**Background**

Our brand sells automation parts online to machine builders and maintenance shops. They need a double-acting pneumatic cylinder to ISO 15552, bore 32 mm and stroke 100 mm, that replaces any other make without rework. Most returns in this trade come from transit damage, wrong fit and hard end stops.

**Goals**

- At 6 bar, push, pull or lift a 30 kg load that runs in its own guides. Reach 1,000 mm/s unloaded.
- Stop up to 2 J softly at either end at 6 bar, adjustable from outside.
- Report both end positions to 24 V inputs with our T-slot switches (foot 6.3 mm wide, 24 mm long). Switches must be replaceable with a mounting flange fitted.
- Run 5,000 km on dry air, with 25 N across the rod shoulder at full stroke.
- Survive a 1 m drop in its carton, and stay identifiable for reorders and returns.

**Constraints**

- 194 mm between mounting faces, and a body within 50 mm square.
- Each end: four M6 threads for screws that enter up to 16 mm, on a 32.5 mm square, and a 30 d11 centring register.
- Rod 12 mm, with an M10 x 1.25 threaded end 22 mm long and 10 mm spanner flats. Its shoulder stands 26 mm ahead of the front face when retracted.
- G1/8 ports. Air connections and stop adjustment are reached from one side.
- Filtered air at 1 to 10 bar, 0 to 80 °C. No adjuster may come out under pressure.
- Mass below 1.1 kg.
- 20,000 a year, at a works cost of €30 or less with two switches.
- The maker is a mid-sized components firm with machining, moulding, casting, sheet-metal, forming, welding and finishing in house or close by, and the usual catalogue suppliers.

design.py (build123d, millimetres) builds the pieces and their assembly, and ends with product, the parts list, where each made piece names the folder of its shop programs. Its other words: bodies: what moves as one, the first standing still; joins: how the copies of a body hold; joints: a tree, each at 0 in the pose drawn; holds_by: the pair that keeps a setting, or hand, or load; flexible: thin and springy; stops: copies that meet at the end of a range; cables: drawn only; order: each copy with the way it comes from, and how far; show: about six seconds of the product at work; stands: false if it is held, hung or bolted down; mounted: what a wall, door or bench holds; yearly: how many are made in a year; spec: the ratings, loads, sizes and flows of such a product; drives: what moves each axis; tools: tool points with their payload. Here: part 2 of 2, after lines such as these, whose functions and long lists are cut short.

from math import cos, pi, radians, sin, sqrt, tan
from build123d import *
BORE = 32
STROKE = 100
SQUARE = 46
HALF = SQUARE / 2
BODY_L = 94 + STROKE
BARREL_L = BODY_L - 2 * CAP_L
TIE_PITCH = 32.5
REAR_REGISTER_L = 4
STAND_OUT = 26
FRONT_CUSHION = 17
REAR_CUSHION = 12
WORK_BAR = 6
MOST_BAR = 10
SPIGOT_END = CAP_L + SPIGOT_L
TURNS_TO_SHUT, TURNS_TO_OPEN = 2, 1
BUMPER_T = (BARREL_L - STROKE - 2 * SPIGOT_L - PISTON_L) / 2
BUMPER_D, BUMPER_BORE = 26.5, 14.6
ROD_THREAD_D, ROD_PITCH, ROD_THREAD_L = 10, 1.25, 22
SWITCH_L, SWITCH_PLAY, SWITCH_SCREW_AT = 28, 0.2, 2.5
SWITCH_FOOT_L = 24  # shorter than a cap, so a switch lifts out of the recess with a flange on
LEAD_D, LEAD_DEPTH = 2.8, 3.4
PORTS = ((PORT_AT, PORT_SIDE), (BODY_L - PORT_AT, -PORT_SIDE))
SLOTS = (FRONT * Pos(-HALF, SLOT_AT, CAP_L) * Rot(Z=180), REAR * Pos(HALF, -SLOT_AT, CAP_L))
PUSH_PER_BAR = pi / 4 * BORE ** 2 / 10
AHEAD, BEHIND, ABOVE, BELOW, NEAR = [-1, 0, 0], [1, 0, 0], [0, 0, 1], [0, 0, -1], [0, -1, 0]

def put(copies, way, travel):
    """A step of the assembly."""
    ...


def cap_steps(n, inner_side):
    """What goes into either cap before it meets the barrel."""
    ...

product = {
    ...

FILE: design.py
    # The speed is the unloaded one. Each cushion takes 2 J at 6 bar: 3.7 kg at 1000 mm/s, or the full payload at 360 mm/s,
    # set by the host's exhaust throttles. More energy, or a payload that is lowered onto the stop, needs an outside shock absorber.
    # The ratings are for pushing, at 6 and 10 bar; pulling gives 414 and 691 N
    "drives": [{"joint": "rod.slide", "by": ["Barrel-1", "Piston-1"], "rated": int(WORK_BAR * PUSH_PER_BAR),
                "peak": int(MOST_BAR * PUSH_PER_BAR), "speed": 1000, "brake": False}],
    # The payload is lifted or pushed along the rod (60% of the push at 6 bar), in guides of its own
    "tools": [{"on": "Piston rod-1", "at": [-STAND_OUT, 0, HALF], "payload_kg": 30}],
    # Supply: filtered air, 1 to 10 bar, from the host's 5/2 valve to the two ports; the host's dump valve is the stop.
    # One rail: the host's 24 V input circuit, 250 mA at most, through each reed switch by its two-core lead.
    # Reed switch-1 reports "extended", Reed switch-2 "retracted". Each lead runs under its cover to the far cap's recess.
    "cables": [{"d": LEAD_D, "finish": "black rubber",
                "through": [["cylinder", list((slot * Pos(-LEAD_DEPTH, 0, z)).position), way] for z in (SWITCH_L, BARREL_L)]}
               for slot, way in zip(SLOTS, (BEHIND, AHEAD))],
    # Bore, rod, spears, wear ring and all seals are greased for life as they go in (lithium soap, NLGI 2); the air needs no oil.
    # Magnet, U-cups and O-rings slide on over fitting cones.
    "order": [
        *[{"group": f"needle {n}", "steps": [{"put": [f"Cushion screw-{n}"]}, put(f"Screw O-ring-{n}", BELOW, 15)]} for n in (1, 2)],
        {"group": "front end", "steps": [
            {"put": ["Front cap-1"]}, put("Rod bush-1", BEHIND, 50), put("Rod seal-1", AHEAD, 20), *cap_steps(1, BEHIND)]},
        {"group": "rear end", "steps": [{"put": ["Rear cap-1"]}, *cap_steps(2, AHEAD)]},
        {"group": "piston", "steps": [
            {"put": ["Piston-1"]}, put("Magnet ring-1", BEHIND, 45), put("Wear ring-1", BEHIND, 45),
            put("Piston seal-1", AHEAD, 40), put("Piston seal-2", BEHIND, 40),
            put("Bumper-1", AHEAD, 35), put("Bumper-2", BEHIND, 35)]},
        {"group": "rod", "steps": [
            {"put": ["Piston rod-1"]}, put("Piston O-ring-1", BEHIND, 30), put("@piston", BEHIND, 85),
            put("Piston nut-1", BEHIND, 20)]},
        *[{"group": f"tie {n}", "steps": [{"put": [f"Tie rod-{n}"]}, put(f"Sleeve nut-{n}", AHEAD, 20)]} for n in (1, 2, 3, 4)],
        {"put": ["Barrel-1"]},
        put("@rod", AHEAD, 175),
        put("@front end", AHEAD, 90),
        put("@rear end", BEHIND, 40),
        *[put(f"@tie {n}", AHEAD, 230) for n in (1, 2, 3, 4)],
        put([f"Sleeve nut-{n}" for n in (5, 6, 7, 8)], BEHIND, 40),
        # Each switch drops into its cap's recess from the side, and slides under the lips
        *[{"put": [f"Reed switch-{n}"], "path": [[way * (SWITCH_FOOT_L + 1), 0, 0], [0, -15, 0]]} for n, way in ((1, -1), (2, 1))],
        put(["Switch screw-1", "Switch screw-2"], NEAR, 15),
        put(["Slot cover-1", "Slot cover-2"], NEAR, 15),
        put("Label-1", ABOVE, 15),
    ],
    "show": [
        {"move": {"rod.slide": STROKE - FRONT_CUSHION}, "seconds": 0.7, "steady": True},
        {"move": {"rod.slide": STROKE}, "seconds": 0.4},
        {"move": {"rod.slide": REAR_CUSHION}, "seconds": 0.7, "steady": True},
        {"move": {"rod.slide": 0}, "seconds": 0.4},
        {"move": {"front cushion": -360, "rear cushion": -360, "rod.turn": 180}, "seconds": 1},
        {"move": {"rod.slide": STROKE - FRONT_CUSHION}, "seconds": 0.7, "steady": True},
        {"move": {"rod.slide": STROKE}, "seconds": 0.8},
        {"move": {"rod.slide": REAR_CUSHION}, "seconds": 0.7, "steady": True},
        {"move": {"rod.slide": 0}, "seconds": 0.7},
    ],
    # In use the host machine holds it, here by the front register and its four mounting threads.
    "stands": False,
    "mounted": ["Front cap-1"],
    "spec": {
        "size": [ROD_THREAD_L + STAND_OUT + BODY_L + REAR_REGISTER_L, SQUARE, SQUARE],
        "grams": 900,
        "cushion_joules": 2,  # the most that the moving mass may bring to either end; an estimate, with 10 bar in the cushion
        "mates": [["Front cap-1", "G1/8"], ["Rear cap-1", "G1/8"], ["Piston rod-1", "M10x1.25"],
                  ["Sleeve nut-1", "M6"], ["Sleeve nut-5", "M6"], ["Front cap-1", f"holes {TIE_PITCH}"], ["Rear cap-1", f"holes {TIE_PITCH}"]],
        "loads": [{"in": "Barrel-1", "bar": MOST_BAR},
                  {"joint": "rod.slide", "newtons": int(MOST_BAR * PUSH_PER_BAR)}],
        # From each port to its chamber: through the collar in mid-stroke, past the needle at that end, or shut by both
        "flows": [{"of": "air", "bar": MOST_BAR, "in": [x, y, SQUARE - 3], "out": [chamber, 0, HALF + (BORE + BUMPER_D) / 4],
                   "open": opened, "shut": {"rod.slide": stroke, f"{end} cushion": -360 * TURNS_TO_SHUT}}
                  for end, (x, y), chamber, stroke in zip(
                      ("front", "rear"), PORTS, (SPIGOT_END + BUMPER_T / 2, BODY_L - SPIGOT_END - BUMPER_T / 2), (STROKE, 0))
                  for opened in ({"rod.slide": STROKE / 2}, {"rod.slide": stroke, f"{end} cushion": 360 * TURNS_TO_OPEN})],
    },
}
